**Background**

An operator of robot assembly cells picks up collared steel pins and places them upright. It runs the cells itself and repairs its own tooling at the bench. It needs a three-jaw pneumatic parallel gripper, with fingers for these pins. The maker is a precision machining shop.

**Goals**

- Grip a 10 mm pin that has a collar 12 mm across and 3 mm high. Also grip plain pins from 10 to 15 mm.
- Open 4 mm a jaw.
- Grip with 118 N a jaw at 0.5 MPa, measured 30 mm above the jaws' finger face.
- Carry 0.9 kg with a fourfold reserve against slip at a friction of 0.1.
- Open or close within 0.2 s, and run 60 cycles a minute.
- Place pins repeatably within 0.02 mm.
- Allow fingers to be changed on the robot, and seals at the bench with hand tools.

**Constraints**

- 5,000 a year. Tooling must stay small, and one fitter assembles each gripper.
- At most 450 g with fingers. With the jaws open it stays within an 80 mm circle, and it is at most 80 mm tall, air fittings excluded.
- Dry indoor cell, -10 to 60 °C. Filtered air at 0.1 to 0.6 MPa through two M5 connections.
- Robot plate: a 42 mm boss, 1.5 mm high, and 4 mm dowels at 67.5° and 247.5° on a 53 mm circle. Some plates use M6 screws from behind at 30°, 150° and 270° on that circle. Others are tapped M5 at 90°, 210° and 330°.
- The operator's other fingers must fit too. They need a face 8 mm wide, two M4 threads 12 mm apart along the radius, and a 3 mm cross groove midway.
- The operator may add its magnetic cylinder switches later. They slide into a groove 6.5 mm wide behind a 5.8 mm mouth.

## Design

**What the pins ask for**

Three jaws at 118 N and a friction of 0.1 hold 3 × 118 × 0.1 = 35 N. That is four times the weight of 0.9 kg, so grip force sets the size of the gripper.

The worst load on a finger comes at 0.6 MPa with fresh grease: about 220 N, 20 mm above the jaw. The guides must also carry the tilt of a force 30 mm above the jaw.

**One drive for three jaws**

The jaws must centre the pin, so they need one common drive. I take 0.12 for friction, 30 N for seal drag and a 40 mm bore.

| Drive | At the brief's limits | Verdict |
|---|---|---|
| Three radial cylinders | Each needs a bore of at least 21 mm | Nothing ties the jaws together, so they do not centre |
| One piston, three bell cranks with equal arms | 120 N a jaw before pivot friction | No margin, and six more pieces |
| One piston, a wedge with three sloping hooks | 144 N a jaw | Chosen |

The piston lifts the wedge to open the jaws and lowers it to shut them. Each hook runs in a sloping T-slot in its jaw. Its outer face pushes the jaw out and its two shoulders pull it in.

**Bore and slope**

- Piston pull at 0.5 MPa: 0.5 × π/4 × (40² − 12²) = 572 N.
- Each hook gets (572 − 30)/3 = 181 N. At 36° from the axis this gives 181/tan(36° + 6.8°) = 195 N on the jaw.
- The guide then takes its share. With the grip 43 mm above the hook and 20.5 mm of rib, the floor carries 2.1 F and the roof 2.1 F − 181. So F = 195 − 0.12 × (4.2 F − 181) = 144 N.
- At a friction of 0.17 the same sum leaves 121 N.

A 45° slope would leave 109 N, which is too little. A 27° slope would give 194 N, but it adds 2.6 mm of piston stroke and a third more load on the fingers. A 32 mm bore would give 84 N at 36° and about 113 N at 27°, so it fails either way.

**Stroke and stops**

The hooks are cut for 4.45 mm of jaw travel, which takes 4.45/tan 36° = 6.12 mm of piston travel. Play in hooks and guides takes about 0.17 mm, leaving 4.28 mm.

A boss under the piston stops on the cap, and one on top stops on the cylinder's roof. The wedge stays 0.4 mm clear of the body below and 0.38 mm clear of the end plate above. At 50 mm/s a stroke takes 0.12 s. That needs up to 63 cm³/s through a 1.5 mm air drilling, or 36 m/s.

**A body that is also the cylinder**

The body is 62 mm across and 44 mm high. From the robot side upward it holds the cap, the 40 mm bore, a 4.5 mm floor with the rod seal, the wedge's well and the jaw guides. Aluminium lets the switches sense the piston's magnet.

The switch grooves leave 3 mm of wall outside the bore, so the hoop stress is 0.6 × 20/3 = 4 MPa.

Screws for the cap would have to stand outside the 42 mm pilot, among the mounting holes, dowels and switch grooves. A retaining ring needs only a groove. It carries 0.6 × π/4 × 42² = 830 N.

**Jaws and fingers**

Each jaw is a T with ribs 16 mm wide and a neck 8 mm wide. Its top is the finger face that the operator's other fingers need.

The fingers meet a 10 mm pin with 0.6 mm of closing travel left, of which play and bending take up about 0.2 mm. A groove takes the collar, so the pin cannot slide out endways. The wall behind that groove is the weakest section, 2.0 mm thick in the middle and 3.1 mm at the flanks. Bending there is 220 N × 6.8 mm / 5.1 mm³ = 290 MPa. The 0.7 mm corner radius raises this to an estimated 530 MPa, so the fingers are hardened steel. At a strength of about 1,600 MPa it endures some 0.4 × (1,600 − 265) = 530 MPa either way, and each grip swings it by 265 MPa either way of a 265 MPa mean.

**Pieces at 5,000 a year**

| Piece | Material | Process | What it asks of the shape |
|---|---|---|---|
| Body | aluminium 6061-T6 | sawn from an extrusion, turned, milled, hard anodised | switch grooves run the full height |
| Jaw, 3 | 16MnCr5 | milled from bar, case hardened, ground, blackened | flat running faces |
| Wedge with rod | 16MnCr5 | turned, milled, case hardened, ground, blackened | wheel relief at the rod's root |
| Piston | aluminium 6061-T6 | turned, hard anodised | all features round |
| Cap | aluminium 6061-T6 | turned, tapped, anodised | all features round |
| End plate | stainless 304 | stamped, countersunk, blackened | flat, rounded corners |
| Finger, 3 | stainless 420 | milled from bar, hardened, ground, passivated | rounded groove corners |

Nearly every face of the jaws, wedge and fingers is machined, so forged blanks would save little.

**Bought parts and air**

These are four NBR O-rings, a split rubber magnet ring, a DIN 472 ring for 42 mm, one M5 × 10 piston bolt, three M3 × 8 countersunk screws and six M4 × 10 finger screws.

Two M5 ports sit at 70° and 110°, each with a 10 mm spot face for the fitting. There is no cable. A five-port valve on the robot works the gripper. A pilot-operated check valve with a hand vent comes in the box for the upper port, with a tee that brings its pilot air from the lower port's line.

**Assembly and repair**

1. Fold the rod seal into its groove and start the three jaws in their guides.
2. Lower the wedge from above. Its hooks enter all three slots and draw the jaws in.
3. From below, fit the piston with its seal, magnet and gasket, then its bolt. The jaws keep the wedge from turning.
4. Fit the cap with its tapped hole outward and the retaining ring, then the end plate.
5. Set the fingers on a gauge pin and tighten their screws. Each tenon has 0.12 mm of play for this.

Fingers change on the robot with two screws each. The piston seal comes out through the robot side once ring, cap and bolt are off. A plain cap would have nothing to pull on, and air at the lower port would throw it out, with 139 N even at 0.1 MPa. So its outer face has a blind M4 hole, and a finger screw held in pliers draws it. Even at 1 N per mm of its 132 mm the gasket holds back only 132 N, while 1.7 mm of full thread carries about π × 4 × 1.7/2 × 200 = 2,100 N. The rod seal also needs the fingers, end plate and wedge out. A piston that sticks can then be pushed out through the rod's bore.

**Check against the brief**

| Target | Verdict |
|---|---|
| 10 mm pin with collar, plain pins to 15 mm | Met: the groove is 4.5 mm high for the 3 mm collar, and at 4 mm a jaw the fingers clear a 16.0 mm circle |
| 4 mm a jaw | Met: 4.28 mm nominal. Five stop faces at ±0.05 mm could take 0.18 mm and play at its limits 0.08 mm more, leaving 4.02 mm. With 0.2 mm less piston stroke, 0.2 × tan 36° = 0.15 mm would be lost and only 3.87 mm left. Each gripper is measured |
| 118 N a jaw | To be tested: 121 to 144 N calculated |
| 0.9 kg, fourfold reserve | 4.0 at 118 N, so it rests on the same test |
| 0.2 s, 60 cycles a minute | To be tested with the valve: 0.12 s a stroke at 50 mm/s |
| 0.02 mm repeatability | To be tested: the rod has 0.06 to 0.09 mm of play, which reaches the pin if the wedge settles differently each time. Rod and bore then need a closer fit |
| 450 g | Met by estimate: 400 g, to be weighed. That leaves 50 g for the check valve |
| 80 mm circle, 80 mm tall | Met: 72 mm with jaws open, 70 mm tall |
| -10 to 60 °C, 0.1 to 0.6 MPa | To be tested: NBR seals suit the range, and at 0.1 MPa the pull is 114 N against about 30 N of seal drag |
| Robot plates, other fingers, switches | Met for the fit: a 42 mm recess 2 mm deep, and on the 53 mm circle a 4 mm dowel hole and slot, M6 threads and 5.5 mm holes for M5; 8 mm finger faces with M4 threads 12 mm apart and a 3 mm groove; four switch grooves, 6.5 mm behind 5.8 mm. Whether the operator's switches respond to the magnet is to be tested |
| Fingers changed on the robot, seals at the bench with hand tools | Met: two screws a finger, and one of these screws also draws the cap |
| Small tooling, one fitter | One extrusion die and one stamping die, still to be quoted. Assembly by one fitter is to be tried before release |

Trade-offs and open points:

- Only air holds the grip. If pressure fails, the check valve at the upper port traps the air, but a leak may still drop the pin. Its hand vent must be opened before fingers or seals are changed, as the trapped air still drives the piston. How long it holds 0.9 kg, how much it slows the opening and whether it works at 0.1 MPa are to be tested before release.
- The jaw guides are open to dust, which suits a dry cell only.
- Behind the retaining ring's groove the body is 0.75 mm thick at the four switch grooves. The ring's 6.1 N/mm, 1 mm off centre, bends it to 6 × 6.1 × 1/0.75² = 65 MPa at most. Fatigue at the groove's sharp corner is still to be worked out; if it governs, the switch grooves must lie farther out.
- Plain pins over 12 mm bear on the edges of the fingers' hollows and may be marked. The operator has yet to say whether that is allowed; if not, these pins need fingers with a hollow wider than 15 mm.

The check valve is bought and packed loose, so the model below leaves it out, like the other air fittings.

design.py (build123d, millimetres) builds the pieces and their assembly, and ends with product, the parts list, where each made piece names the folder of its shop programs. Its other words: bodies: what moves as one, the first standing still; joints: a tree, each at 0 in the pose drawn; flexible: thin and springy; stops: copies that meet at the end of a range; couples: gears, screws, belts and cables; order: each copy with the way it comes from, and how far; show: about six seconds of the product at work; stands: false if it is held, hung or bolted down; mounted: what a wall, door or bench holds; part_of: the larger machine; yearly: how many are made in a year; spec: the ratings, loads, sizes and flows of such a product; aside: pushed off its place meanwhile; drives: what moves each axis; tools: tool points with their payload; tolerances: datums, sizes and fits that matter, by piece.

FILE: design.py
"""Three-jaw parallel air gripper, 40 mm bore, double acting, with three fingers for a collared pin.

The piston lifts a wedge whose three sloping hooks run in the jaws: up opens, down shuts. It is drawn shut.
"""
from math import cos, pi, radians, sin, tan

from build123d import *


# General
PLAY = 0.06  # running fits; like all sizes and limits, it holds after anodising
LEAD_IN = 0.3
DRILL_POINT = 140
PITCH = {3: 0.5, 4: 0.7, 5: 0.8, 6: 1.0}
CLEARANCE_HOLE = {3: 3.4, 4: 4.5, 5: 5.5}
JAW_ANGLES = (270, 30, 150)
BETWEEN_JAWS = (90, 210, 330)
JAW_STROKE = 4  # 8 on the diameter
OVERTRAVEL = 0.45  # makes up for the play of hooks and guides and the limits of the stops
JAW_TRAVEL = JAW_STROKE + OVERTRAVEL
SLOPE = 36  # of the hooks, from the piston's axis
PISTON_STROKE = round(JAW_TRAVEL / tan(radians(SLOPE)), 2)

# Body, outside
BODY_D, BODY_H = 62, 44
BEVEL_W, BEVEL_H = 4, 2.2
SWITCH_ANGLES = (190, 230, 310, 350)
SWITCH_FLOOR_R, SWITCH_W, SWITCH_H, SWITCH_MOUTH, SWITCH_RAMP = 23, 6.5, 3.6, 5.8, 0.6
PROFILE_CORNER = 0.4

BOLT_CIRCLE = 53
MOUNT_M, MOUNT_THREAD, MOUNT_DRILL = 6, 12, 15  # depths
THROUGH_D, HEAD_ROOM_W, HEAD_ROOM_H = 5.5, 9.5, 9
PIN_D, PIN_SLOT, PIN_ANGLE = 4, 5, 67.5
PIN_DEPTH, PIN_DRILL = 4, 4.6
PILOT_D, PILOT_DEPTH = 42, 2

# Retaining ring DIN 472 42 x 1.75 and its groove
RING_T, RING_GROOVE_D, RING_GROOVE_W = 1.75, 44.5, 1.85
RING_BACK, RING_OFFSET, RING_GAP_ANGLE = 4.1, 0.75, 215
LUG_R, LUG_D, LUG_HOLE, LUG_ANGLE, RING_END_ANGLE = 19, 5.5, 2.5, 26, 18

# Cylinder
BORE_D, ROD_BORE_D = 40, 12
CAP_D, CAP_T, CAP_END_PLAY = PILOT_D - PLAY, 4.25, 0.15
DRAW_THREAD, DRAW_DRILL = 2, 3.2  # in the cap's outer face, for a finger screw to draw it by
CAP_Z = PILOT_DEPTH + RING_T
SHOULDER_Z = CAP_Z + CAP_T + CAP_END_PLAY
SEAL_LEAD_W, ROD_LEAD_H, BORE_LEAD_H, SEAT_LEAD_H = 0.4, 1.1, 2.2, 0.7  # the cones over which the seals go in
ROOF_Z = 26
WELL_D, WELL_Z, WELL_ARM_R = 16, 30.5, 21  # the room into which the wedge sinks

# O-rings: bore, cord, diameter of the groove's floor, width of the groove
PISTON_SEAL = (35.5, 2.65, 35.5, 3.4)
ROD_SEAL = (12, 1.5, 14.4, 2.1)
CAP_GASKET = (39.5, 1.5, 39.6, 2.1)
ROD_GASKET = (6, 1.5, 9, 1.15)  # a face seal: the recess's diameter and depth
ROD_SEAL_Z = (ROOF_Z + WELL_Z) / 2

# Air ports M5 x 0.8: angle, height, height of the drilling into the chamber
PORTS = {"shut": (70, 26, 25), "open": (110, 9, 9.4)}
PORT_M, SPOT_D, SPOT_R = 5, 10, 29.8
PORT_THREAD, PORT_DRILL, FEED_D = 5, 6.8, 1.5

JAW_L, JAW_H, JAW_W, RIB_W, RIB_H = 21, 15, 8, 16, 7.2
JAW_R = 20.3  # from the axis to the middle of a shut jaw
JAW_CHAMFER, JAW_ROOT = 0.4, 0.5
KEY_W, KEY_DEPTH = 3, 2
FINGER_M, FINGER_PITCH = 4, 12
JAW_THREAD, JAW_DRILL = 7.2, 8.6
NOSE_L, NOSE_W = 5, 11
SLOT_W, SLOT_T, SLOT_NECK, LIP_T = 8, 3, 4.2, 2.5  # the sloping T-slot
SLOT_TOE_R = JAW_R - JAW_L / 2 + RIB_H * tan(radians(SLOPE))  # where that slot's floor meets the underside of a shut jaw

# Guides in the body
GUIDE_Z, GUIDE_RELIEF = 32, 0.3
GUIDE_NECK, GUIDE_W, GUIDE_H = JAW_W + PLAY, RIB_W + 0.3, RIB_H + PLAY
GUIDE_END_R = JAW_R - JAW_L / 2  # centre of the T-slot's round end
JAW_Z = GUIDE_Z + PLAY / 2

# Piston
PISTON_D, PISTON_BOSS_D, PISTON_LAND = BORE_D - 0.1, 20, 1.1
LOWER_BOSS_H, UPPER_BOSS_H = 1.4, 1
PISTON_Z = CAP_Z + CAP_T
PISTON_H = ROOF_Z - PISTON_STROKE - PISTON_Z
PISTON_SEAL_Z = LOWER_BOSS_H + PISTON_LAND + PISTON_SEAL[3] / 2
MAGNET_OD, MAGNET_ID, MAGNET_T, MAGNET_SPLIT, MAGNET_GROOVE_W = 39, 33, 2.5, 0.5, 2.7
MAGNET_Z = PISTON_H - UPPER_BOSS_H - PISTON_LAND - MAGNET_GROOVE_W / 2
SOCKET_DEPTH = 2.8
BOLT_M, BOLT_L, BOLT_ROOM_D, BOLT_ROOM_H = 5, 10, 10, 5.5

# Wedge
WEDGE_D, WEDGE_H, WEDGE_FILLET = 30, 4.6, 3.2
WEDGE_Z = WELL_Z + 0.4
HOOK_ANGLES = [(angle - JAW_ANGLES[0]) % 360 for angle in JAW_ANGLES]
HOOK_W, HOOK_NECK, HOOK_PLAY, LIP_ROOM = SLOT_W - 0.4, SLOT_NECK - 0.4, 0.1, 0.3
HOOK_TOE_R = SLOT_TOE_R + (JAW_Z - WEDGE_Z) * tan(radians(SLOPE))
HOOK_HEEL_R = HOOK_TOE_R - SLOT_T / cos(radians(SLOPE))
HOOK_LEAD = 0.5  # chamfers under the hooks and on the jaws' lips
HOOK_ENTRY = WEDGE_D / 2 - (JAW_R - JAW_L / 2)  # how far out a jaw stands when its neck stops against the toe of the raised wedge
ROD_D = ROD_BORE_D - PLAY
ROD_L = WEDGE_Z - (PISTON_Z + PISTON_H - SOCKET_DEPTH)
ROD_THREAD, ROD_DRILL = 8, 10
ROD_RELIEF_D, ROD_RELIEF_W = 11.4, 1.2

# End plate
PLATE_SEAT_D, PLATE_SCREW_CIRCLE = 31, 22
PLATE_T = 2
PLATE_D, PLATE_SLOT_W, PLATE_SLOT_R, PLATE_CORNER = PLATE_SEAT_D - 0.3, JAW_W + 0.6, 9, 0.8
PLATE_Z = BODY_H - PLATE_T
PLATE_M, SINK_D, FLAT_HEAD_D = 3, 6.3, 5.5  # ISO 7046 head in an ISO 15065 countersink
PLATE_SCREW_L, PLATE_THREAD, PLATE_DRILL = 8, 7, 8.5

FINGER_H, FOOT_T, FINGER_FILLET, FINGER_EDGE = 23, 4.5, 2, 0.2
FINGER_FRONT_R, FINGER_BACK_R = 3.1, 7.5  # from the axis, when shut
GRIP_D, COLLAR_D, COLLAR_Z, COLLAR_H = 10, 12, 12.5, 4.5
GRIP_RESERVE = 0.6  # closing stroke left to each jaw as it meets the pin; play and bending take up 0.2 of it
GRIP_R = GRIP_D / 2 - GRIP_RESERVE  # from the axis to the bottom of a shut finger's hollow
HOLLOW_D, TIP_LEAD = 12, 0.5  # flatter than the pin, which so bears on the face and not on its edges
GROOVE_D, GROOVE_FILLET, COLLAR_ROOM = 16, 0.7, 0.1  # the collar's groove is flatter still, for an even wall behind it
HOLLOW_X = GRIP_R - HOLLOW_D / 2 - JAW_R
GROOVE_X = COLLAR_D / 2 + COLLAR_ROOM - GRIP_RESERVE - GROOVE_D / 2 - JAW_R
FINGER_Z = JAW_Z + JAW_H
FINGER_SCREW_L = 10
TENON_W, TENON_L, TENON_H = KEY_W - 0.12, 3, 1.2  # it stands in the jaw's cross groove

# Socket cap screws ISO 4762: head diameter, key
CAP_HEAD = {4: (7, 3), 5: (8.5, 4)}

ON_BASE = (Align.CENTER, Align.CENTER, Align.MIN)
HANGING = (Align.CENTER, Align.CENTER, Align.MAX)
UPWARD = (Align.CENTER, Align.MIN)
OUTWARD = (Align.MIN, Align.CENTER)


def polar(radius, angle, z=0):
    return radius * cos(radians(angle)), radius * sin(radians(angle)), z


def radial(radius, angles, z=0):
    """Places on a circle, each with its x pointing away from the axis."""
    return [Location(polar(radius, angle, z), (0, 0, angle)) for angle in angles]


def facing_out(radius, angle, z):
    """An upright plane that faces away from the axis."""
    return Plane(polar(radius, angle, z), x_dir=polar(1, angle + 90), z_dir=polar(1, angle))


def across_slope(toe):
    """The plane square to a hook: x across the jaw, y from the slot's floor toward its lips."""
    return Plane((toe, 0, 0), x_dir=(0, 1, 0), z_dir=(-sin(radians(SLOPE)), 0, cos(radians(SLOPE))))


def drilling(d, depth, thread=0, pointed=True):
    """What a blind hole takes away below z = 0: a chamfered mouth, a thread so deep, and the drill's point."""
    core = (d - PITCH[d] if thread else d) / 2
    point = core / tan(radians(DRILL_POINT / 2)) if pointed else 0
    threaded = [(d / 2, -thread), (core, -thread)] if thread else []
    with BuildPart() as hole:
        with BuildSketch(Plane.XZ):
            Polygon((0, 0), (d / 2 + LEAD_IN, 0), (d / 2, -LEAD_IN), *threaded, (core, -depth), (0, -depth - point), align=None)
        revolve(axis=Axis.Z)
    return hole.part


def body_section():
    """The extruded section: a round bar with four switch grooves."""
    half = [(0, SWITCH_W / 2), (SWITCH_H, SWITCH_W / 2), (SWITCH_H + SWITCH_RAMP, SWITCH_MOUTH / 2), (BODY_D / 2, SWITCH_MOUTH / 2)]
    with BuildSketch() as section:
        Circle(BODY_D / 2)
        with Locations(radial(SWITCH_FLOOR_R, SWITCH_ANGLES)):
            Polygon(*[(x, -y) for x, y in half], *half[::-1], align=None, mode=Mode.SUBTRACT)
        fillet(section.edges().filter_by(GeomType.LINE).vertices(), PROFILE_CORNER)
    return section.sketch


def make_body():
    outer, pilot, bore, rod = BODY_D / 2, PILOT_D / 2, BORE_D / 2, ROD_BORE_D / 2
    seat_z = PILOT_DEPTH + RING_GROOVE_W
    section = body_section()
    mount_hole = drilling(MOUNT_M, MOUNT_DRILL, MOUNT_THREAD)
    pin_hole = drilling(PIN_D, PIN_DRILL)
    plate_hole = drilling(PLATE_M, PLATE_DRILL, PLATE_THREAD)
    port_hole = drilling(PORT_M, PORT_DRILL, PORT_THREAD, pointed=False)
    with BuildPart() as body:
        extrude(section, BODY_H)

        # Cylinder with its lead-ins, rod bore, wedge well, end plate's seat, two grooves and the bevel
        with BuildSketch(Plane.XZ):
            Polygon((0, 0), (pilot + LEAD_IN, 0), (pilot, LEAD_IN), (pilot, PILOT_DEPTH),
                    (pilot + SEAL_LEAD_W, seat_z), (pilot, seat_z + SEAT_LEAD_H), (pilot, SHOULDER_Z),
                    (bore + SEAL_LEAD_W, SHOULDER_Z), (bore, SHOULDER_Z + BORE_LEAD_H), (bore, ROOF_Z),
                    (rod, ROOF_Z), (rod, WELL_Z - LEAD_IN), (rod + LEAD_IN, WELL_Z),
                    (WELL_D / 2, WELL_Z), (WELL_D / 2, PLATE_Z), (PLATE_SEAT_D / 2, PLATE_Z),
                    (PLATE_SEAT_D / 2, BODY_H), (0, BODY_H), align=None)
            Polygon((outer, BODY_H - BEVEL_H), (outer + 1, BODY_H - BEVEL_H), (outer + 1, BODY_H), (outer - BEVEL_W, BODY_H), align=None)
            with Locations((0, PILOT_DEPTH + RING_GROOVE_W / 2)):
                Rectangle(RING_GROOVE_D / 2, RING_GROOVE_W, align=OUTWARD)
            with Locations((0, ROD_SEAL_Z)):
                Rectangle(ROD_SEAL[2] / 2, ROD_SEAL[3], align=OUTWARD)
        revolve(axis=Axis.Z, mode=Mode.SUBTRACT)

        # Three T-slots, relieved under the middle of the jaw
        with BuildSketch(Plane.XY.offset(GUIDE_Z - GUIDE_RELIEF)):
            with Locations(radial(0, JAW_ANGLES)):
                Rectangle(BODY_D, GUIDE_NECK, align=OUTWARD)
        extrude(amount=BODY_H, mode=Mode.SUBTRACT)
        with BuildSketch(Plane.XY.offset(GUIDE_Z)):
            with Locations(radial(GUIDE_END_R + outer / 2, JAW_ANGLES)):
                SlotCenterToCenter(outer, GUIDE_W)
        extrude(amount=GUIDE_H, mode=Mode.SUBTRACT)

        # Chamfers under the guides' lips clear the roots of the jaws' necks
        with BuildSketch(*[facing_out(0, angle, GUIDE_Z + GUIDE_H) for angle in JAW_ANGLES]):
            Trapezoid(GUIDE_NECK + 2 * JAW_CHAMFER, 2 * JAW_CHAMFER, 45, align=UPWARD)
        extrude(amount=BODY_D, mode=Mode.SUBTRACT)

        # Arms of the well, for the hooks
        with BuildSketch(Plane.XY.offset(WELL_Z)):
            with Locations(radial(WELL_ARM_R / 2, JAW_ANGLES)):
                SlotOverall(WELL_ARM_R, GUIDE_NECK)
        extrude(amount=GUIDE_Z - WELL_Z, mode=Mode.SUBTRACT)

        # Through holes, with open rooms for the screws' heads
        with BuildSketch(Plane.XY.offset(BODY_H)):
            with Locations(radial(BOLT_CIRCLE / 2 + HEAD_ROOM_W / 2, BETWEEN_JAWS)):
                SlotCenterToCenter(HEAD_ROOM_W, HEAD_ROOM_W)
        extrude(amount=-HEAD_ROOM_H, mode=Mode.SUBTRACT)
        with Locations(radial(BOLT_CIRCLE / 2, BETWEEN_JAWS, BODY_H - HEAD_ROOM_H)):
            CounterSinkHole(THROUGH_D / 2, THROUGH_D / 2 + LEAD_IN, BODY_H, 90)

        # Tapped holes for the end plate
        with Locations(radial(PLATE_SCREW_CIRCLE / 2, BETWEEN_JAWS, PLATE_Z)):
            add(plate_hole, mode=Mode.SUBTRACT)

        # Mounting face: tapped holes, dowel hole and dowel slot
        with Locations(radial(BOLT_CIRCLE / 2, JAW_ANGLES)):
            add(mount_hole, rotation=(180, 0, 0), mode=Mode.SUBTRACT)
        with Locations(polar(BOLT_CIRCLE / 2, PIN_ANGLE)):
            add(pin_hole, rotation=(180, 0, 0), mode=Mode.SUBTRACT)
        with BuildSketch():
            with Locations(radial(BOLT_CIRCLE / 2, [PIN_ANGLE + 180])):
                SlotOverall(PIN_SLOT, PIN_D)
        extrude(amount=PIN_DEPTH, mode=Mode.SUBTRACT)
        chamfer(body.edges(Select.LAST).group_by(Axis.Z)[0], LEAD_IN)

        # Air ports
        for angle, z, feed_z in PORTS.values():
            with Locations(facing_out(SPOT_R, angle, z)):
                Cylinder(SPOT_D / 2, BODY_D, align=ON_BASE, mode=Mode.SUBTRACT)
                add(port_hole, mode=Mode.SUBTRACT)
            with Locations(facing_out(SPOT_R, angle, feed_z)):
                Cylinder(FEED_D / 2, SPOT_R - bore + 1, align=HANGING, mode=Mode.SUBTRACT)
    return body.part


def make_jaw():
    """Origin: the underside, below the cross groove; x points away from the gripper's axis."""
    end, slope = JAW_L / 2, across_slope(SLOT_TOE_R - JAW_R)
    screw_hole = drilling(FINGER_M, JAW_DRILL, JAW_THREAD)
    with BuildPart() as jaw:
        Box(JAW_L, JAW_W, JAW_H, align=ON_BASE)

        # Ribs, and the tapered nose that leads them into the guide
        with BuildSketch():
            Polygon((end, -RIB_W / 2), (end, RIB_W / 2), (-end, RIB_W / 2), (-end - NOSE_L, NOSE_W / 2),
                    (-end - NOSE_L, -NOSE_W / 2), (-end, -RIB_W / 2), align=None)
        extrude(amount=RIB_H)
        flanks = jaw.edges().filter_by(lambda edge: abs(edge.center().Y) > RIB_W / 2 - PLAY and edge.center().X > -PLAY)
        chamfer(flanks + jaw.edges().filter_by(Axis.X).group_by(Axis.Z)[-1], JAW_CHAMFER)
        fillet(jaw.edges().filter_by(Axis.X).sort_by_distance((0, 0, RIB_H))[:2], JAW_ROOT)

        # Chamfered corners lead the neck into the guide
        with Locations([Location((-end, side * (JAW_W / 2 - JAW_CHAMFER), RIB_H), (0, 0, side * 90 - 45)) for side in (1, -1)]):
            Box(NOSE_L, NOSE_L, JAW_H, align=Align.MIN, mode=Mode.SUBTRACT)

        # Sloping face and T-slot for the hook
        with BuildSketch(slope):
            Rectangle(SLOT_W, SLOT_T, align=UPWARD)
            Rectangle(SLOT_NECK, SLOT_T + LIP_T, align=UPWARD)
            with Locations((0, SLOT_T + LIP_T)):
                Rectangle(2 * RIB_W, RIB_H, align=UPWARD)
        extrude(amount=JAW_L, both=True, mode=Mode.SUBTRACT)

        # Lead-in between the lips, at the slot's mouth
        with BuildSketch(Plane((-end - NOSE_L, 0, RIB_H), x_dir=(0, -1, 0), z_dir=(1, 0, 0))):
            Trapezoid(SLOT_NECK + 2 * HOOK_LEAD, 2 * HOOK_LEAD, 45, align=UPWARD)
        extrude(amount=NOSE_L / 2, mode=Mode.SUBTRACT)

        # Finger face
        with Locations((0, 0, JAW_H)):
            Box(KEY_W, JAW_W, KEY_DEPTH, align=HANGING, mode=Mode.SUBTRACT)
            with GridLocations(FINGER_PITCH, 0, 2, 1):
                add(screw_hole, mode=Mode.SUBTRACT)
    return jaw.part


def make_wedge():
    """Origin: on the axis, where the rod meets the underside of the hooks."""
    slopes = [Plane(place * across_slope(HOOK_TOE_R).location) for place in radial(0, HOOK_ANGLES)]
    bolt_hole = drilling(BOLT_M, ROD_DRILL, ROD_THREAD)
    with BuildPart() as wedge:
        # Three arms
        with BuildSketch() as arms:
            with Locations(radial(0, HOOK_ANGLES)):
                Rectangle(WEDGE_D, HOOK_W, align=OUTWARD)
            fillet(arms.vertices().sort_by_distance((0, 0, 0))[:3], WEDGE_FILLET)
            Circle(WEDGE_D / 2, mode=Mode.INTERSECT)
        extrude(amount=WEDGE_H)

        # Each arm's sloping face pushes a jaw out; the shoulders of its two grooves pull it in
        with BuildSketch(*slopes):
            with Locations((0, HOOK_PLAY / 2 - WEDGE_H)):
                Rectangle(NOSE_W, WEDGE_H, align=UPWARD)
            with Locations([(side * (HOOK_NECK + HOOK_W / 2) / 2, SLOT_T - HOOK_PLAY / 2) for side in (1, -1)]):
                Rectangle(HOOK_W / 2, LIP_T + LIP_ROOM, align=UPWARD)
        extrude(amount=WEDGE_D / 2, both=True, mode=Mode.SUBTRACT)

        # Lead-ins under the hooks: along both flanks, and round the toes
        with BuildSketch(*[facing_out(HOOK_HEEL_R - 2 * HOOK_LEAD, angle, 0) for angle in HOOK_ANGLES]):
            with GridLocations(HOOK_W, 0, 2, 1):
                RegularPolygon(HOOK_LEAD, 4)
        extrude(amount=WEDGE_D / 2, mode=Mode.SUBTRACT)
        with BuildSketch(Plane.XZ):
            with Locations((WEDGE_D / 2, 0)):
                RegularPolygon(LEAD_IN, 4)
        revolve(axis=Axis.Z, mode=Mode.SUBTRACT)

        # Rod, with a lead-in for its seal and a relief for the grinding wheel
        with BuildSketch(Plane.XZ):
            Polygon((0, 0), (0, -ROD_L), (ROD_D / 2 - SEAL_LEAD_W, -ROD_L), (ROD_D / 2, ROD_LEAD_H - ROD_L),
                    (ROD_D / 2, -ROD_RELIEF_W), (ROD_RELIEF_D / 2, -ROD_RELIEF_W), (ROD_RELIEF_D / 2, 0), align=None)
        revolve(axis=Axis.Z)
        with Locations((0, 0, -ROD_L)):
            add(bolt_hole, rotation=(180, 0, 0), mode=Mode.SUBTRACT)
    return wedge.part


def make_piston():
    with BuildPart() as piston:
        with Locations((0, 0, LOWER_BOSS_H)):
            Cylinder(PISTON_D / 2, PISTON_H - LOWER_BOSS_H - UPPER_BOSS_H, align=ON_BASE)
        chamfer(piston.edges().filter_by(GeomType.CIRCLE), LEAD_IN)

        # The bosses end the stroke, and leave the air a way over the whole face
        Cylinder(PISTON_BOSS_D / 2, PISTON_H, align=ON_BASE)

        # Grooves for seal and magnet
        with BuildSketch(Plane.XZ):
            with Locations((PISTON_SEAL[2] / 2, PISTON_SEAL_Z)):
                Rectangle(BORE_D, PISTON_SEAL[3], align=OUTWARD)
            with Locations((MAGNET_ID / 2, MAGNET_Z)):
                Rectangle(BORE_D, MAGNET_GROOVE_W, align=OUTWARD)
        revolve(axis=Axis.Z, mode=Mode.SUBTRACT)

        # Socket for the rod, recess for its gasket, and the bolt's hole
        with Locations((0, 0, PISTON_H)):
            CounterSinkHole(ROD_BORE_D / 2, ROD_BORE_D / 2 + LEAD_IN, SOCKET_DEPTH, 90)
            Hole(ROD_GASKET[2] / 2, SOCKET_DEPTH + ROD_GASKET[3])
        with Locations(Rot(180, 0, 0)):
            CounterBoreHole(CLEARANCE_HOLE[BOLT_M] / 2, BOLT_ROOM_D / 2, BOLT_ROOM_H)
    return piston.part


def make_cap():
    """Origin: the outer face, which has the tapped hole and goes toward the robot."""
    draw_hole = drilling(FINGER_M, DRAW_DRILL, DRAW_THREAD, pointed=False)
    with BuildPart() as cap:
        Cylinder(CAP_D / 2, CAP_T, align=ON_BASE)
        chamfer(cap.edges().filter_by(GeomType.CIRCLE), LEAD_IN)
        with BuildSketch(Plane.XZ):
            with Locations((CAP_GASKET[2] / 2, CAP_T / 2)):
                Rectangle(PILOT_D, CAP_GASKET[3], align=OUTWARD)
        revolve(axis=Axis.Z, mode=Mode.SUBTRACT)
        add(draw_hole, rotation=(180, 0, 0), mode=Mode.SUBTRACT)
    return cap.part


def make_end_plate():
    with BuildPart() as plate:
        with BuildSketch() as outline:
            Circle(PLATE_D / 2)
            with Locations(radial(PLATE_SLOT_R, JAW_ANGLES)):
                Rectangle(PLATE_D, PLATE_SLOT_W, align=OUTWARD, mode=Mode.SUBTRACT)
            fillet(outline.edges().filter_by(GeomType.LINE).vertices(), PLATE_CORNER)
        extrude(amount=PLATE_T)
        with Locations(radial(PLATE_SCREW_CIRCLE / 2, BETWEEN_JAWS, PLATE_T)):
            CounterSinkHole(CLEARANCE_HOLE[PLATE_M] / 2, SINK_D / 2, counter_sink_angle=90)
    return plate.part


def make_finger():
    """Origin: the sole, at the tenon; the shut gripper's axis lies at x = -JAW_R."""
    front, back = FINGER_FRONT_R - JAW_R, FINGER_BACK_R - JAW_R
    with BuildPart() as finger:
        with BuildSketch(Plane.XZ) as side:
            Polygon((front, 0), (JAW_L / 2, 0), (JAW_L / 2, FOOT_T), (back, FOOT_T), (back, FINGER_H), (front, FINGER_H), align=None)
            fillet(side.vertices().sort_by_distance((back, FOOT_T, 0))[0], FINGER_FILLET)
        extrude(amount=JAW_W / 2, both=True)

        # Broken edges on both flanks, down the back, along the foot and at the heel
        rims = finger.faces().filter_by(Axis.Y).edges()
        chamfer(rims.filter_by(lambda edge: edge.center().X > front + PLAY and PLAY < edge.center().Z < FINGER_H - PLAY), FINGER_EDGE)

        # Hollow gripping face, with a lead-in at the tip
        with Locations((HOLLOW_X, 0, FINGER_H)):
            CounterSinkHole(HOLLOW_D / 2, HOLLOW_D / 2 + TIP_LEAD, FINGER_H, 90)

        # Groove for the work's collar; each grip bends the wall behind it, to 530 MPa at most in the round, ground corners
        with BuildSketch(Plane.XZ) as groove:
            with Locations((GROOVE_X, COLLAR_Z + COLLAR_H / 2)):
                Rectangle(GROOVE_D / 2, COLLAR_H, align=OUTWARD)
            fillet(groove.vertices().group_by(Axis.X)[-1], GROOVE_FILLET)
        revolve(axis=Axis((GROOVE_X, 0, 0), (0, 0, 1)), mode=Mode.SUBTRACT)

        with GridLocations(FINGER_PITCH, 0, 2, 1):
            Hole(CLEARANCE_HOLE[FINGER_M] / 2, FINGER_H)

        # The tenon places the finger; its play lets the three be set true on a gauge pin
        Box(TENON_W, TENON_L, TENON_H, align=HANGING)
        chamfer(finger.faces().sort_by(Axis.Z)[0].edges(), LEAD_IN)
    return finger.part


def make_retaining_ring():
    """As it sits in its groove, with the gap toward +x."""
    outer = RING_GROOVE_D / 2
    with BuildPart() as ring:
        with BuildSketch() as outline:
            Circle(outer)
            with Locations((RING_OFFSET, 0)):
                Circle(outer - RING_BACK + RING_OFFSET, mode=Mode.SUBTRACT)
            with Locations(radial(LUG_R, (LUG_ANGLE, -LUG_ANGLE))):
                Circle(LUG_D / 2)
            Polygon((0, 0), polar(PILOT_D, -RING_END_ANGLE)[:2], polar(PILOT_D, RING_END_ANGLE)[:2], align=None, mode=Mode.SUBTRACT)
            roots = [polar(LUG_R, side * (2 * LUG_ANGLE - RING_END_ANGLE)) for side in (1, -1)]
            fillet([outline.vertices().sort_by_distance(root)[0] for root in roots], LUG_D)
            with Locations(radial(LUG_R, (LUG_ANGLE, -LUG_ANGLE))):
                Circle(LUG_HOLE / 2, mode=Mode.SUBTRACT)
        extrude(amount=RING_T)
    return ring.part


def make_o_ring(seal):
    bore, cord = seal[:2]
    with BuildPart() as ring:
        Torus((bore + cord) / 2, cord / 2)
    return ring.part


def make_magnet():
    """Split, so that it opens over the piston's rim."""
    with BuildPart() as magnet:
        Cylinder(MAGNET_OD / 2, MAGNET_T)
        Hole(MAGNET_ID / 2)
        Box(MAGNET_SPLIT, MAGNET_OD, MAGNET_T, align=(Align.CENTER, Align.MIN, Align.CENTER), mode=Mode.SUBTRACT)
    return magnet.part


def make_cap_screw(d, length):
    head, key = CAP_HEAD[d]
    band_z, band_step = 0.2 * d, 0.1  # the head's gripping band stands a little proud of its foot
    with BuildPart() as screw:
        with Locations((0, 0, band_z)):
            Cylinder(head / 2, d - band_z, align=ON_BASE)
        fillet(screw.edges().sort_by(Axis.Z)[-1], 0.18 * d)
        Cylinder(head / 2 - band_step, band_z, align=ON_BASE)
        fillet(screw.edges().sort_by(Axis.Z)[0], band_step)
        Cylinder(d / 2, length, align=HANGING)
        chamfer(screw.edges().sort_by(Axis.Z)[0], 0.12 * d)
        with BuildSketch(Plane.XY.offset(d)):
            RegularPolygon(key / 2, 6, major_radius=False)
        extrude(amount=-0.55 * d, mode=Mode.SUBTRACT)
        with Locations((0, 0, d)):
            Cone(0.45 * key, 0.6 * key, 0.1 * key, align=HANGING, mode=Mode.SUBTRACT)
    return screw.part


def make_plate_screw():
    """Countersunk, with a cross recess; origin: the top of the head."""
    rim, cone = (SINK_D - FLAT_HEAD_D) / 2, (SINK_D - PLATE_M) / 2
    recess_w, recess_depth, wing = 3.2, 1.8, 0.7
    with BuildPart() as screw:
        with BuildSketch(Plane.XZ):
            Polygon((0, 0), (0, -PLATE_SCREW_L), (PLATE_M / 2, -PLATE_SCREW_L), (PLATE_M / 2, -cone),
                    (FLAT_HEAD_D / 2, -rim), (FLAT_HEAD_D / 2, 0), align=None)
        revolve(axis=Axis.Z)
        chamfer(screw.edges().sort_by(Axis.Z)[0], LEAD_IN)
        for plane in (Plane.XZ, Plane.YZ):
            with BuildSketch(plane):
                Polygon((-recess_w / 2, 0), (-wing / 2, -recess_depth), (wing / 2, -recess_depth), (recess_w / 2, 0), align=None)
            extrude(amount=wing / 2, both=True, mode=Mode.SUBTRACT)
    return screw.part


if __name__ == "__main__":
    jaw, finger = make_jaw(), make_finger()
    finger_screw, plate_screw = make_cap_screw(FINGER_M, FINGER_SCREW_L), make_plate_screw()
    screw_places = [place * Pos(side * FINGER_PITCH / 2, 0, FOOT_T) for place in radial(JAW_R, JAW_ANGLES, FINGER_Z) for side in (-1, 1)]
    assembly = Compound(children=[
        Location((0, 0, 0)) * make_body(),  # Body-1
        Location((0, 0, ROD_SEAL_Z)) * make_o_ring(ROD_SEAL),  # Rod seal-1
        Location((0, 0, WEDGE_Z), (0, 0, JAW_ANGLES[0])) * make_wedge(),  # Wedge-1
        Location((0, 0, PISTON_Z)) * make_piston(),  # Piston-1
        Location((0, 0, PISTON_Z + PISTON_SEAL_Z)) * make_o_ring(PISTON_SEAL),  # Piston seal-1
        Location((0, 0, PISTON_Z + MAGNET_Z)) * make_magnet(),  # Magnet-1
        Location((0, 0, WEDGE_Z - ROD_L - ROD_GASKET[3] / 2)) * make_o_ring(ROD_GASKET),  # Rod gasket-1
        Location((0, 0, PISTON_Z + BOLT_ROOM_H), (180, 0, 0)) * make_cap_screw(BOLT_M, BOLT_L),  # Piston bolt, thread lock-1
        Location((0, 0, CAP_Z)) * make_cap(),  # Cap-1
        Location((0, 0, CAP_Z + CAP_T / 2)) * make_o_ring(CAP_GASKET),  # Cap gasket-1
        Location((0, 0, PILOT_DEPTH), (0, 0, RING_GAP_ANGLE)) * make_retaining_ring(),  # Retaining ring-1
        Location((0, 0, PLATE_Z)) * make_end_plate(),  # End plate-1
        *[place * plate_screw for place in radial(PLATE_SCREW_CIRCLE / 2, BETWEEN_JAWS, BODY_H)],  # Plate screw, thread lock
        *[place * jaw for place in radial(JAW_R, JAW_ANGLES, JAW_Z)],  # Jaw
        *[place * finger for place in radial(JAW_R, JAW_ANGLES, FINGER_Z)],  # Finger
        *[place * finger_screw for place in screw_places],  # Finger screw, thread lock
    ])

RATED_BAR, MOST_BAR = 5, 6
CLOSING_FORCE = round(RATED_BAR / 10 * pi / 4 * (BORE_D ** 2 - ROD_BORE_D ** 2))
MOST_FORCE = round(MOST_BAR / 10 * pi / 4 * BORE_D ** 2)
GRIP_FORCE = 118
MOST_GRIP = 220  # N on a finger at 6 bar, freshly greased
PAYLOAD_KG, PISTON_SPEED = 0.9, 50
GRIP_Z = FINGER_Z + (COLLAR_Z + COLLAR_H + FINGER_H) / 2
PISTON_AT_GRIP = round(GRIP_RESERVE / tan(radians(SLOPE)), 2)  # above the cap, as the fingers meet the pin

PIN_HOLE = polar((BOLT_CIRCLE + PIN_D) / 2, PIN_ANGLE, PIN_DEPTH / 4)
JAWS = list(enumerate(JAW_ANGLES, 1))
BOLT, PLATE_SCREW, FINGER_SCREW = "Piston bolt, thread lock", "Plate screw, thread lock", "Finger screw, thread lock"
UP, DOWN = [0, 0, 1], [0, 0, -1]


def o_ring(seal):
    return {"bought": f"ORING {seal[0]}x{seal[1]}", "material": "rubber NBR", "finish": "black rubber"}


def fit(d, z, size, **more):
    """Limits of a round face about the piece's axis."""
    return {"at": [d / 2, 0, z], "d": d, "size": size, **more}


def flat(at, place, angle=0, **more):
    """Limits of the plane face through a point, which is first turned about the piece's axis."""
    return {"at": [round(v, 3) for v in Vector(at).rotate(Axis.Z, angle)], "place": place, **more}


def on_slope(toe, depth, y, z):
    """A point of the sloping face that lies so far from the slot's floor."""
    return toe - depth / cos(radians(SLOPE)) - z * tan(radians(SLOPE)), y, z


# Limits of plane faces, plus or minus. The jaws' guides keep 0.02 to 0.10 of play, sideways and in height.
GROUND, GUIDE, HOOK, STOP = 0.005, 0.015, 0.01, 0.05
RIB_Y, LIP_Y = (JAW_W + RIB_W) / 4, (SLOT_NECK + HOOK_W) / 4

product = {
    "name": "Three-jaw pneumatic parallel gripper, 40 mm bore",
    "yearly": 5000,
    "pieces": {
        "Body": {"folder": "body", "material": "aluminium 6061-T6", "finish": "anodised aluminium"},
        "Jaw": {"folder": "jaw", "material": "case-hardening steel 16MnCr5", "finish": "blackened steel"},
        "Wedge": {"folder": "wedge", "material": "case-hardening steel 16MnCr5", "finish": "blackened steel"},
        "Piston": {"folder": "piston", "material": "aluminium 6061-T6", "finish": "anodised aluminium"},
        "Cap": {"folder": "cap", "material": "aluminium 6061-T6", "finish": "anodised aluminium"},
        "End plate": {"folder": "end_plate", "material": "stainless steel 304", "finish": "blackened steel"},
        "Finger": {"folder": "finger", "material": "stainless steel 420", "finish": "stainless steel"},
        "Piston seal": o_ring(PISTON_SEAL),
        "Rod seal": o_ring(ROD_SEAL),
        "Cap gasket": o_ring(CAP_GASKET),
        "Rod gasket": o_ring(ROD_GASKET),
        # The magnet is ferrite bonded in NBR
        "Magnet": {"bought": f"split rubber magnet ring for cylinder pistons {MAGNET_OD} x {MAGNET_ID} x {MAGNET_T}",
                   "material": "rubber NBR", "finish": "#4a3a32 rubber", "grams": 3.5},
        "Retaining ring": {"bought": f"internal circlip DIN 472 {PILOT_D} x {RING_T}", "material": "spring steel",
                           "finish": "blackened steel", "flexible": True, "grams": 5.4},
        BOLT: {"bought": f"ISO4762 M{BOLT_M}x{BOLT_L}", "finish": "stainless steel"},
        FINGER_SCREW: {"bought": f"ISO4762 M{FINGER_M}x{FINGER_SCREW_L}", "finish": "blackened steel"},
        PLATE_SCREW: {"bought": f"countersunk screw with cross recess ISO 7046 M{PLATE_M}x{PLATE_SCREW_L}",
                        "material": "cold-heading steel C10C", "finish": "zinc steel", "grams": 0.5,
                        "threads": [{"male": True, "d": PLATE_M, "pitch": PITCH[PLATE_M],
                                     "from": [0, 0, (PLATE_M - SINK_D) / 2], "to": [0, 0, -PLATE_SCREW_L]}]},
    },
    "bodies": {
        "frame": ["Body-1"],
        "piston": ["Piston-1", "Wedge-1", "Piston seal-1", "Magnet-1", "Rod gasket-1", f"{BOLT}-1"],
        **{f"jaw {n}": [f"Jaw-{n}", f"Finger-{n}", f"{FINGER_SCREW}-{2 * n - 1}", f"{FINGER_SCREW}-{2 * n}"] for n, _ in JAWS},
    },
    "joints": [
        {"name": "piston", "type": "slide", "on": "frame", "moves": "piston", "at": [0, 0, ROD_SEAL_Z], "axis": UP, "range": [0, PISTON_STROKE]},
        *[{"name": f"jaw {n}", "type": "slide", "on": "frame", "moves": f"jaw {n}", "at": polar(JAW_R, angle, JAW_Z + RIB_H / 2),
           "axis": polar(1, angle), "range": [0, JAW_TRAVEL]} for n, angle in JAWS],
    ],
    "stops": [
        {"joint": "piston", "at": 0, "between": ["Piston-1", "Cap-1"]},
        {"joint": "piston", "at": PISTON_STROKE, "between": ["Piston-1", "Body-1"]},
    ],
    # No gears: each hook slides in its jaw's sloping T-slot and drives it both ways
    "couples": [{"follows": f"jaw {n}", "drive": "piston", "ratio": JAW_TRAVEL / PISTON_STROKE, "between": [f"Jaw-{n}", "Wedge-1"]} for n, _ in JAWS],
    # Supply: air at 1 to 6 bar from a five-port valve on the robot. There is nothing electric; the switch grooves are empty.
    # Rated is the pull at 5 bar, peak the push at 6 bar. Only the air holds the grip: without it the work may drop.
    "drives": [{"joint": "piston", "by": ["Body-1", "Piston-1"], "rated": CLOSING_FORCE, "peak": MOST_FORCE, "speed": PISTON_SPEED, "brake": False}],
    "tools": [{"on": "Finger-1", "at": polar(GRIP_R, JAW_ANGLES[0], GRIP_Z), "payload_kg": PAYLOAD_KG}],
    "order": [
        {"put": ["Body-1"]},
        # The rod seal is folded into its groove, the outer rings are stretched on and the magnet is spread
        {"put": ["Rod seal-1"], "from": UP, "travel": 20},
        *[{"put": [f"Jaw-{n}"], "from": polar(1, angle), "travel": 30} for n, angle in JAWS],
        # The jaws are only started in their guides. The wedge goes down until its top stands 1 mm over the body's: the rod is then in
        # its seal, and the guides clock the arms. Each jaw is pushed in until its neck stops against a hook's toe, which puts the
        # slot's mouth under the hook with 0.9 mm to spare. Pressed on, the wedge enters all three slots and draws the jaws home.
        {"put": ["Wedge-1"], "from": UP, "travel": 35, "aside": {f"Jaw-{n}": polar(HOOK_ENTRY, angle) for n, angle in JAWS}},
        {"group": "piston", "steps": [
            {"put": ["Piston-1"]},
            {"put": ["Piston seal-1"], "from": DOWN, "travel": 10},
            {"put": ["Magnet-1"], "from": UP, "travel": 10},
            {"put": ["Rod gasket-1"], "from": UP, "travel": 10}]},
        {"put": ["@piston"], "from": DOWN, "travel": 30},
        {"put": [f"{BOLT}-1"], "from": DOWN, "travel": 30},
        {"group": "cap", "steps": [{"put": ["Cap-1"]}, {"put": ["Cap gasket-1"], "from": UP, "travel": 8}]},
        {"put": ["@cap"], "from": DOWN, "travel": 15},
        # Pliers close the ring until it springs into its groove
        {"put": ["Retaining ring-1"], "from": DOWN, "travel": 10},
        {"put": ["End plate-1"], "from": UP, "travel": 10},
        {"put": [f"{PLATE_SCREW}-{n}" for n, _ in JAWS], "from": UP, "travel": 15},
        *[step for n, _ in JAWS for step in (
            {"put": [f"Finger-{n}"], "from": UP, "travel": 30},
            {"put": [f"{FINGER_SCREW}-{2 * n - 1}", f"{FINGER_SCREW}-{2 * n}"], "from": UP, "travel": 35})],
    ],
    "show": [
        *[{"move": {"piston": to}, "seconds": 1.2} for to in (PISTON_STROKE, PISTON_AT_GRIP)],
        *[{"move": {"piston": to}, "seconds": 0.75} for to in (PISTON_AT_GRIP, PISTON_STROKE, 0, PISTON_STROKE, 0)],
    ],
    "tolerances": {
        # The body's datums are those by which the robot holds it: mounting face, pilot and dowel hole.
        "Body": {"general": "ISO 2768-mK", "datums": [polar(BOLT_CIRCLE / 2, 120), [PILOT_D / 2, 0, PILOT_DEPTH / 2], PIN_HOLE], "features": [
            fit(PILOT_D, PILOT_DEPTH / 2, "H9"),
            fit(PILOT_D, CAP_Z + CAP_T / 2, "H9", ra=1.6),
            fit(RING_GROOVE_D, PILOT_DEPTH + RING_T / 2, "H12"),
            fit(BORE_D, PISTON_Z + PISTON_SEAL_Z, "H8", position=0.03, ra=0.8),
            fit(ROD_BORE_D, ROOF_Z + 2 * LEAD_IN, "H7", position=0.03, ra=0.8),
            fit(ROD_SEAL[2], ROD_SEAL_Z, "H9", position=0.05, ra=1.6),
            {"at": PIN_HOLE, "d": PIN_D, "size": "H9", "position": 0.1},
            # The guides: both flanks of each neck, and floor and roof for each rib
            *[flat((WELL_ARM_R + 1, side * y, z), GUIDE, angle, ra=0.8) for angle in JAW_ANGLES for side in (1, -1)
              for y, z in ((GUIDE_NECK / 2, PLATE_Z), (RIB_Y, GUIDE_Z), (RIB_Y, GUIDE_Z + GUIDE_H))],
            # What sets the stroke, and the wedge's room at its ends
            *[flat((0, d / 2 + way * LEAD_IN, z), STOP) for d, way, z in (
                (PILOT_D, 1, PILOT_DEPTH), (PILOT_D, -1, SHOULDER_Z), (PISTON_BOSS_D, -1, ROOF_Z), (WELL_D, -1, WELL_Z), (PLATE_D, -1, PLATE_Z))]]},
        "Jaw": {"general": "ISO 2768-fH", "datums": [[0, RIB_Y, 0], [0, JAW_W / 2, (RIB_H + JAW_H) / 2], [KEY_W / 2, 0, JAW_H - KEY_DEPTH / 2]], "features": [
            *[flat((0, side * y, z), GROUND, ra=0.4) for side in (1, -1) for y, z in ((RIB_Y, RIB_H), (JAW_W / 2, (RIB_H + JAW_H) / 2))],
            flat((0, RIB_Y, 0), GROUND, ra=0.4),
            *[flat(on_slope(SLOT_TOE_R - JAW_R, depth, y, RIB_H / 2), HOOK, ra=0.4) for depth, y in ((0, 0), (SLOT_T, LIP_Y), (SLOT_T, -LIP_Y))]]},
        "Wedge": {"general": "ISO 2768-fH", "datums": [[ROD_GASKET[2] / 2, 0, -ROD_L], [ROD_D / 2, 0, -ROD_L / 2]], "features": [
            fit(ROD_D, -ROD_L / 2, "h6", ra=0.4),
            flat((ROD_GASKET[2] / 2, 0, -ROD_L), STOP, ra=1.6),
            *[flat((WELL_D / 2, 0, z), STOP) for z in (0, WEDGE_H)],
            *[flat(on_slope(HOOK_TOE_R, depth, y, WEDGE_H / 2), HOOK, angle, ra=0.4) for angle in HOOK_ANGLES
              for depth, y in ((HOOK_PLAY / 2, 0), (SLOT_T - HOOK_PLAY / 2, LIP_Y), (SLOT_T - HOOK_PLAY / 2, -LIP_Y))]]},
        # The piston keeps 0.10 to 0.18 of play and the cap 0.06 to 0.18. Squeeze: piston seal 13 to 15%, rod seal 16 to 18%, cap gasket 16 to 20%.
        "Piston": {"general": "ISO 2768-fH", "datums": [[(ROD_GASKET[2] + ROD_D) / 4, 0, PISTON_H - SOCKET_DEPTH], [ROD_BORE_D / 2, 0, PISTON_H - SOCKET_DEPTH / 2]], "features": [
            fit(ROD_BORE_D, PISTON_H - SOCKET_DEPTH / 2, "H8"),
            *[fit(PISTON_D, z, "h8", position=0.02, ra=0.8) for z in (
                LOWER_BOSS_H + PISTON_LAND / 2, *[MAGNET_Z + side * (MAGNET_GROOVE_W + PISTON_LAND) / 2 for side in (-1, 1)])],
            fit(PISTON_SEAL[2], PISTON_SEAL_Z, "h9", position=0.05, ra=1.6),
            flat((ROD_GASKET[0] / 2 + LEAD_IN, 0, PISTON_H - SOCKET_DEPTH - ROD_GASKET[3]), STOP, ra=1.6),
            *[flat((PISTON_BOSS_D / 2 - 1, 0, z), STOP) for z in (0, PISTON_H)]]},
        "Cap": {"general": "ISO 2768-fH", "datums": [[CAP_D / 4, 0, CAP_T], [CAP_D / 2, 0, 2 * LEAD_IN]], "features": [
            *[fit(CAP_D, z, "h9") for z in (2 * LEAD_IN, CAP_T - 2 * LEAD_IN)],
            fit(CAP_GASKET[2], CAP_T / 2, "h9", position=0.05, ra=1.6),
            flat((CAP_D / 4, 0, 0), STOP)]},
        "Finger": {"general": "ISO 2768-fH", "features": [
            *[{"at": [HOLLOW_X + HOLLOW_D / 2, 0, z], "size": "H9", "ra": 0.8} for z in (COLLAR_Z / 2, GRIP_Z - FINGER_Z)],
            {"at": [GROOVE_X + GROOVE_D / 2, 0, COLLAR_Z + COLLAR_H / 2], "size": "H11", "ra": 0.8}]},
    },
    "stands": False,
    "mounted": ["Body-1"],
    "part_of": "robot arm",
    "spec": {
        "size": [BODY_D, BODY_D, FINGER_Z + FINGER_H],
        "grams": 400,
        "celsius": [-10, 60],
        "mates": [["Body-1", f"M{PORT_M}"], ["Body-1", f"PCD {BOLT_CIRCLE}"]],
        "work": [{"drive": "piston", "by": "fluid", "out": "jaw 1", "travel": JAW_STROKE, "newtons": len(JAWS) * GRIP_FORCE, "rated": CLOSING_FORCE}],
        # Each passage ends in its chamber, which fills and empties through the same port
        "flows": [{"of": "air", "bar": MOST_BAR, "bore": FEED_D, "in": polar(SPOT_R - PORT_THREAD / 2, angle, z),
                   "out": polar((PISTON_BOSS_D + BORE_D) / 4, angle + 180, feed_z - FEED_D / 2)} for angle, z, feed_z in PORTS.values()],
        "loads": [{"in": "Body-1", "bar": MOST_BAR},
                  *[{"on": f"Finger-{n}", "newtons": MOST_GRIP, "way": polar(1, angle),
                     "at": polar(GRIP_R, angle, GRIP_Z)} for n, angle in JAWS]],
    },
}
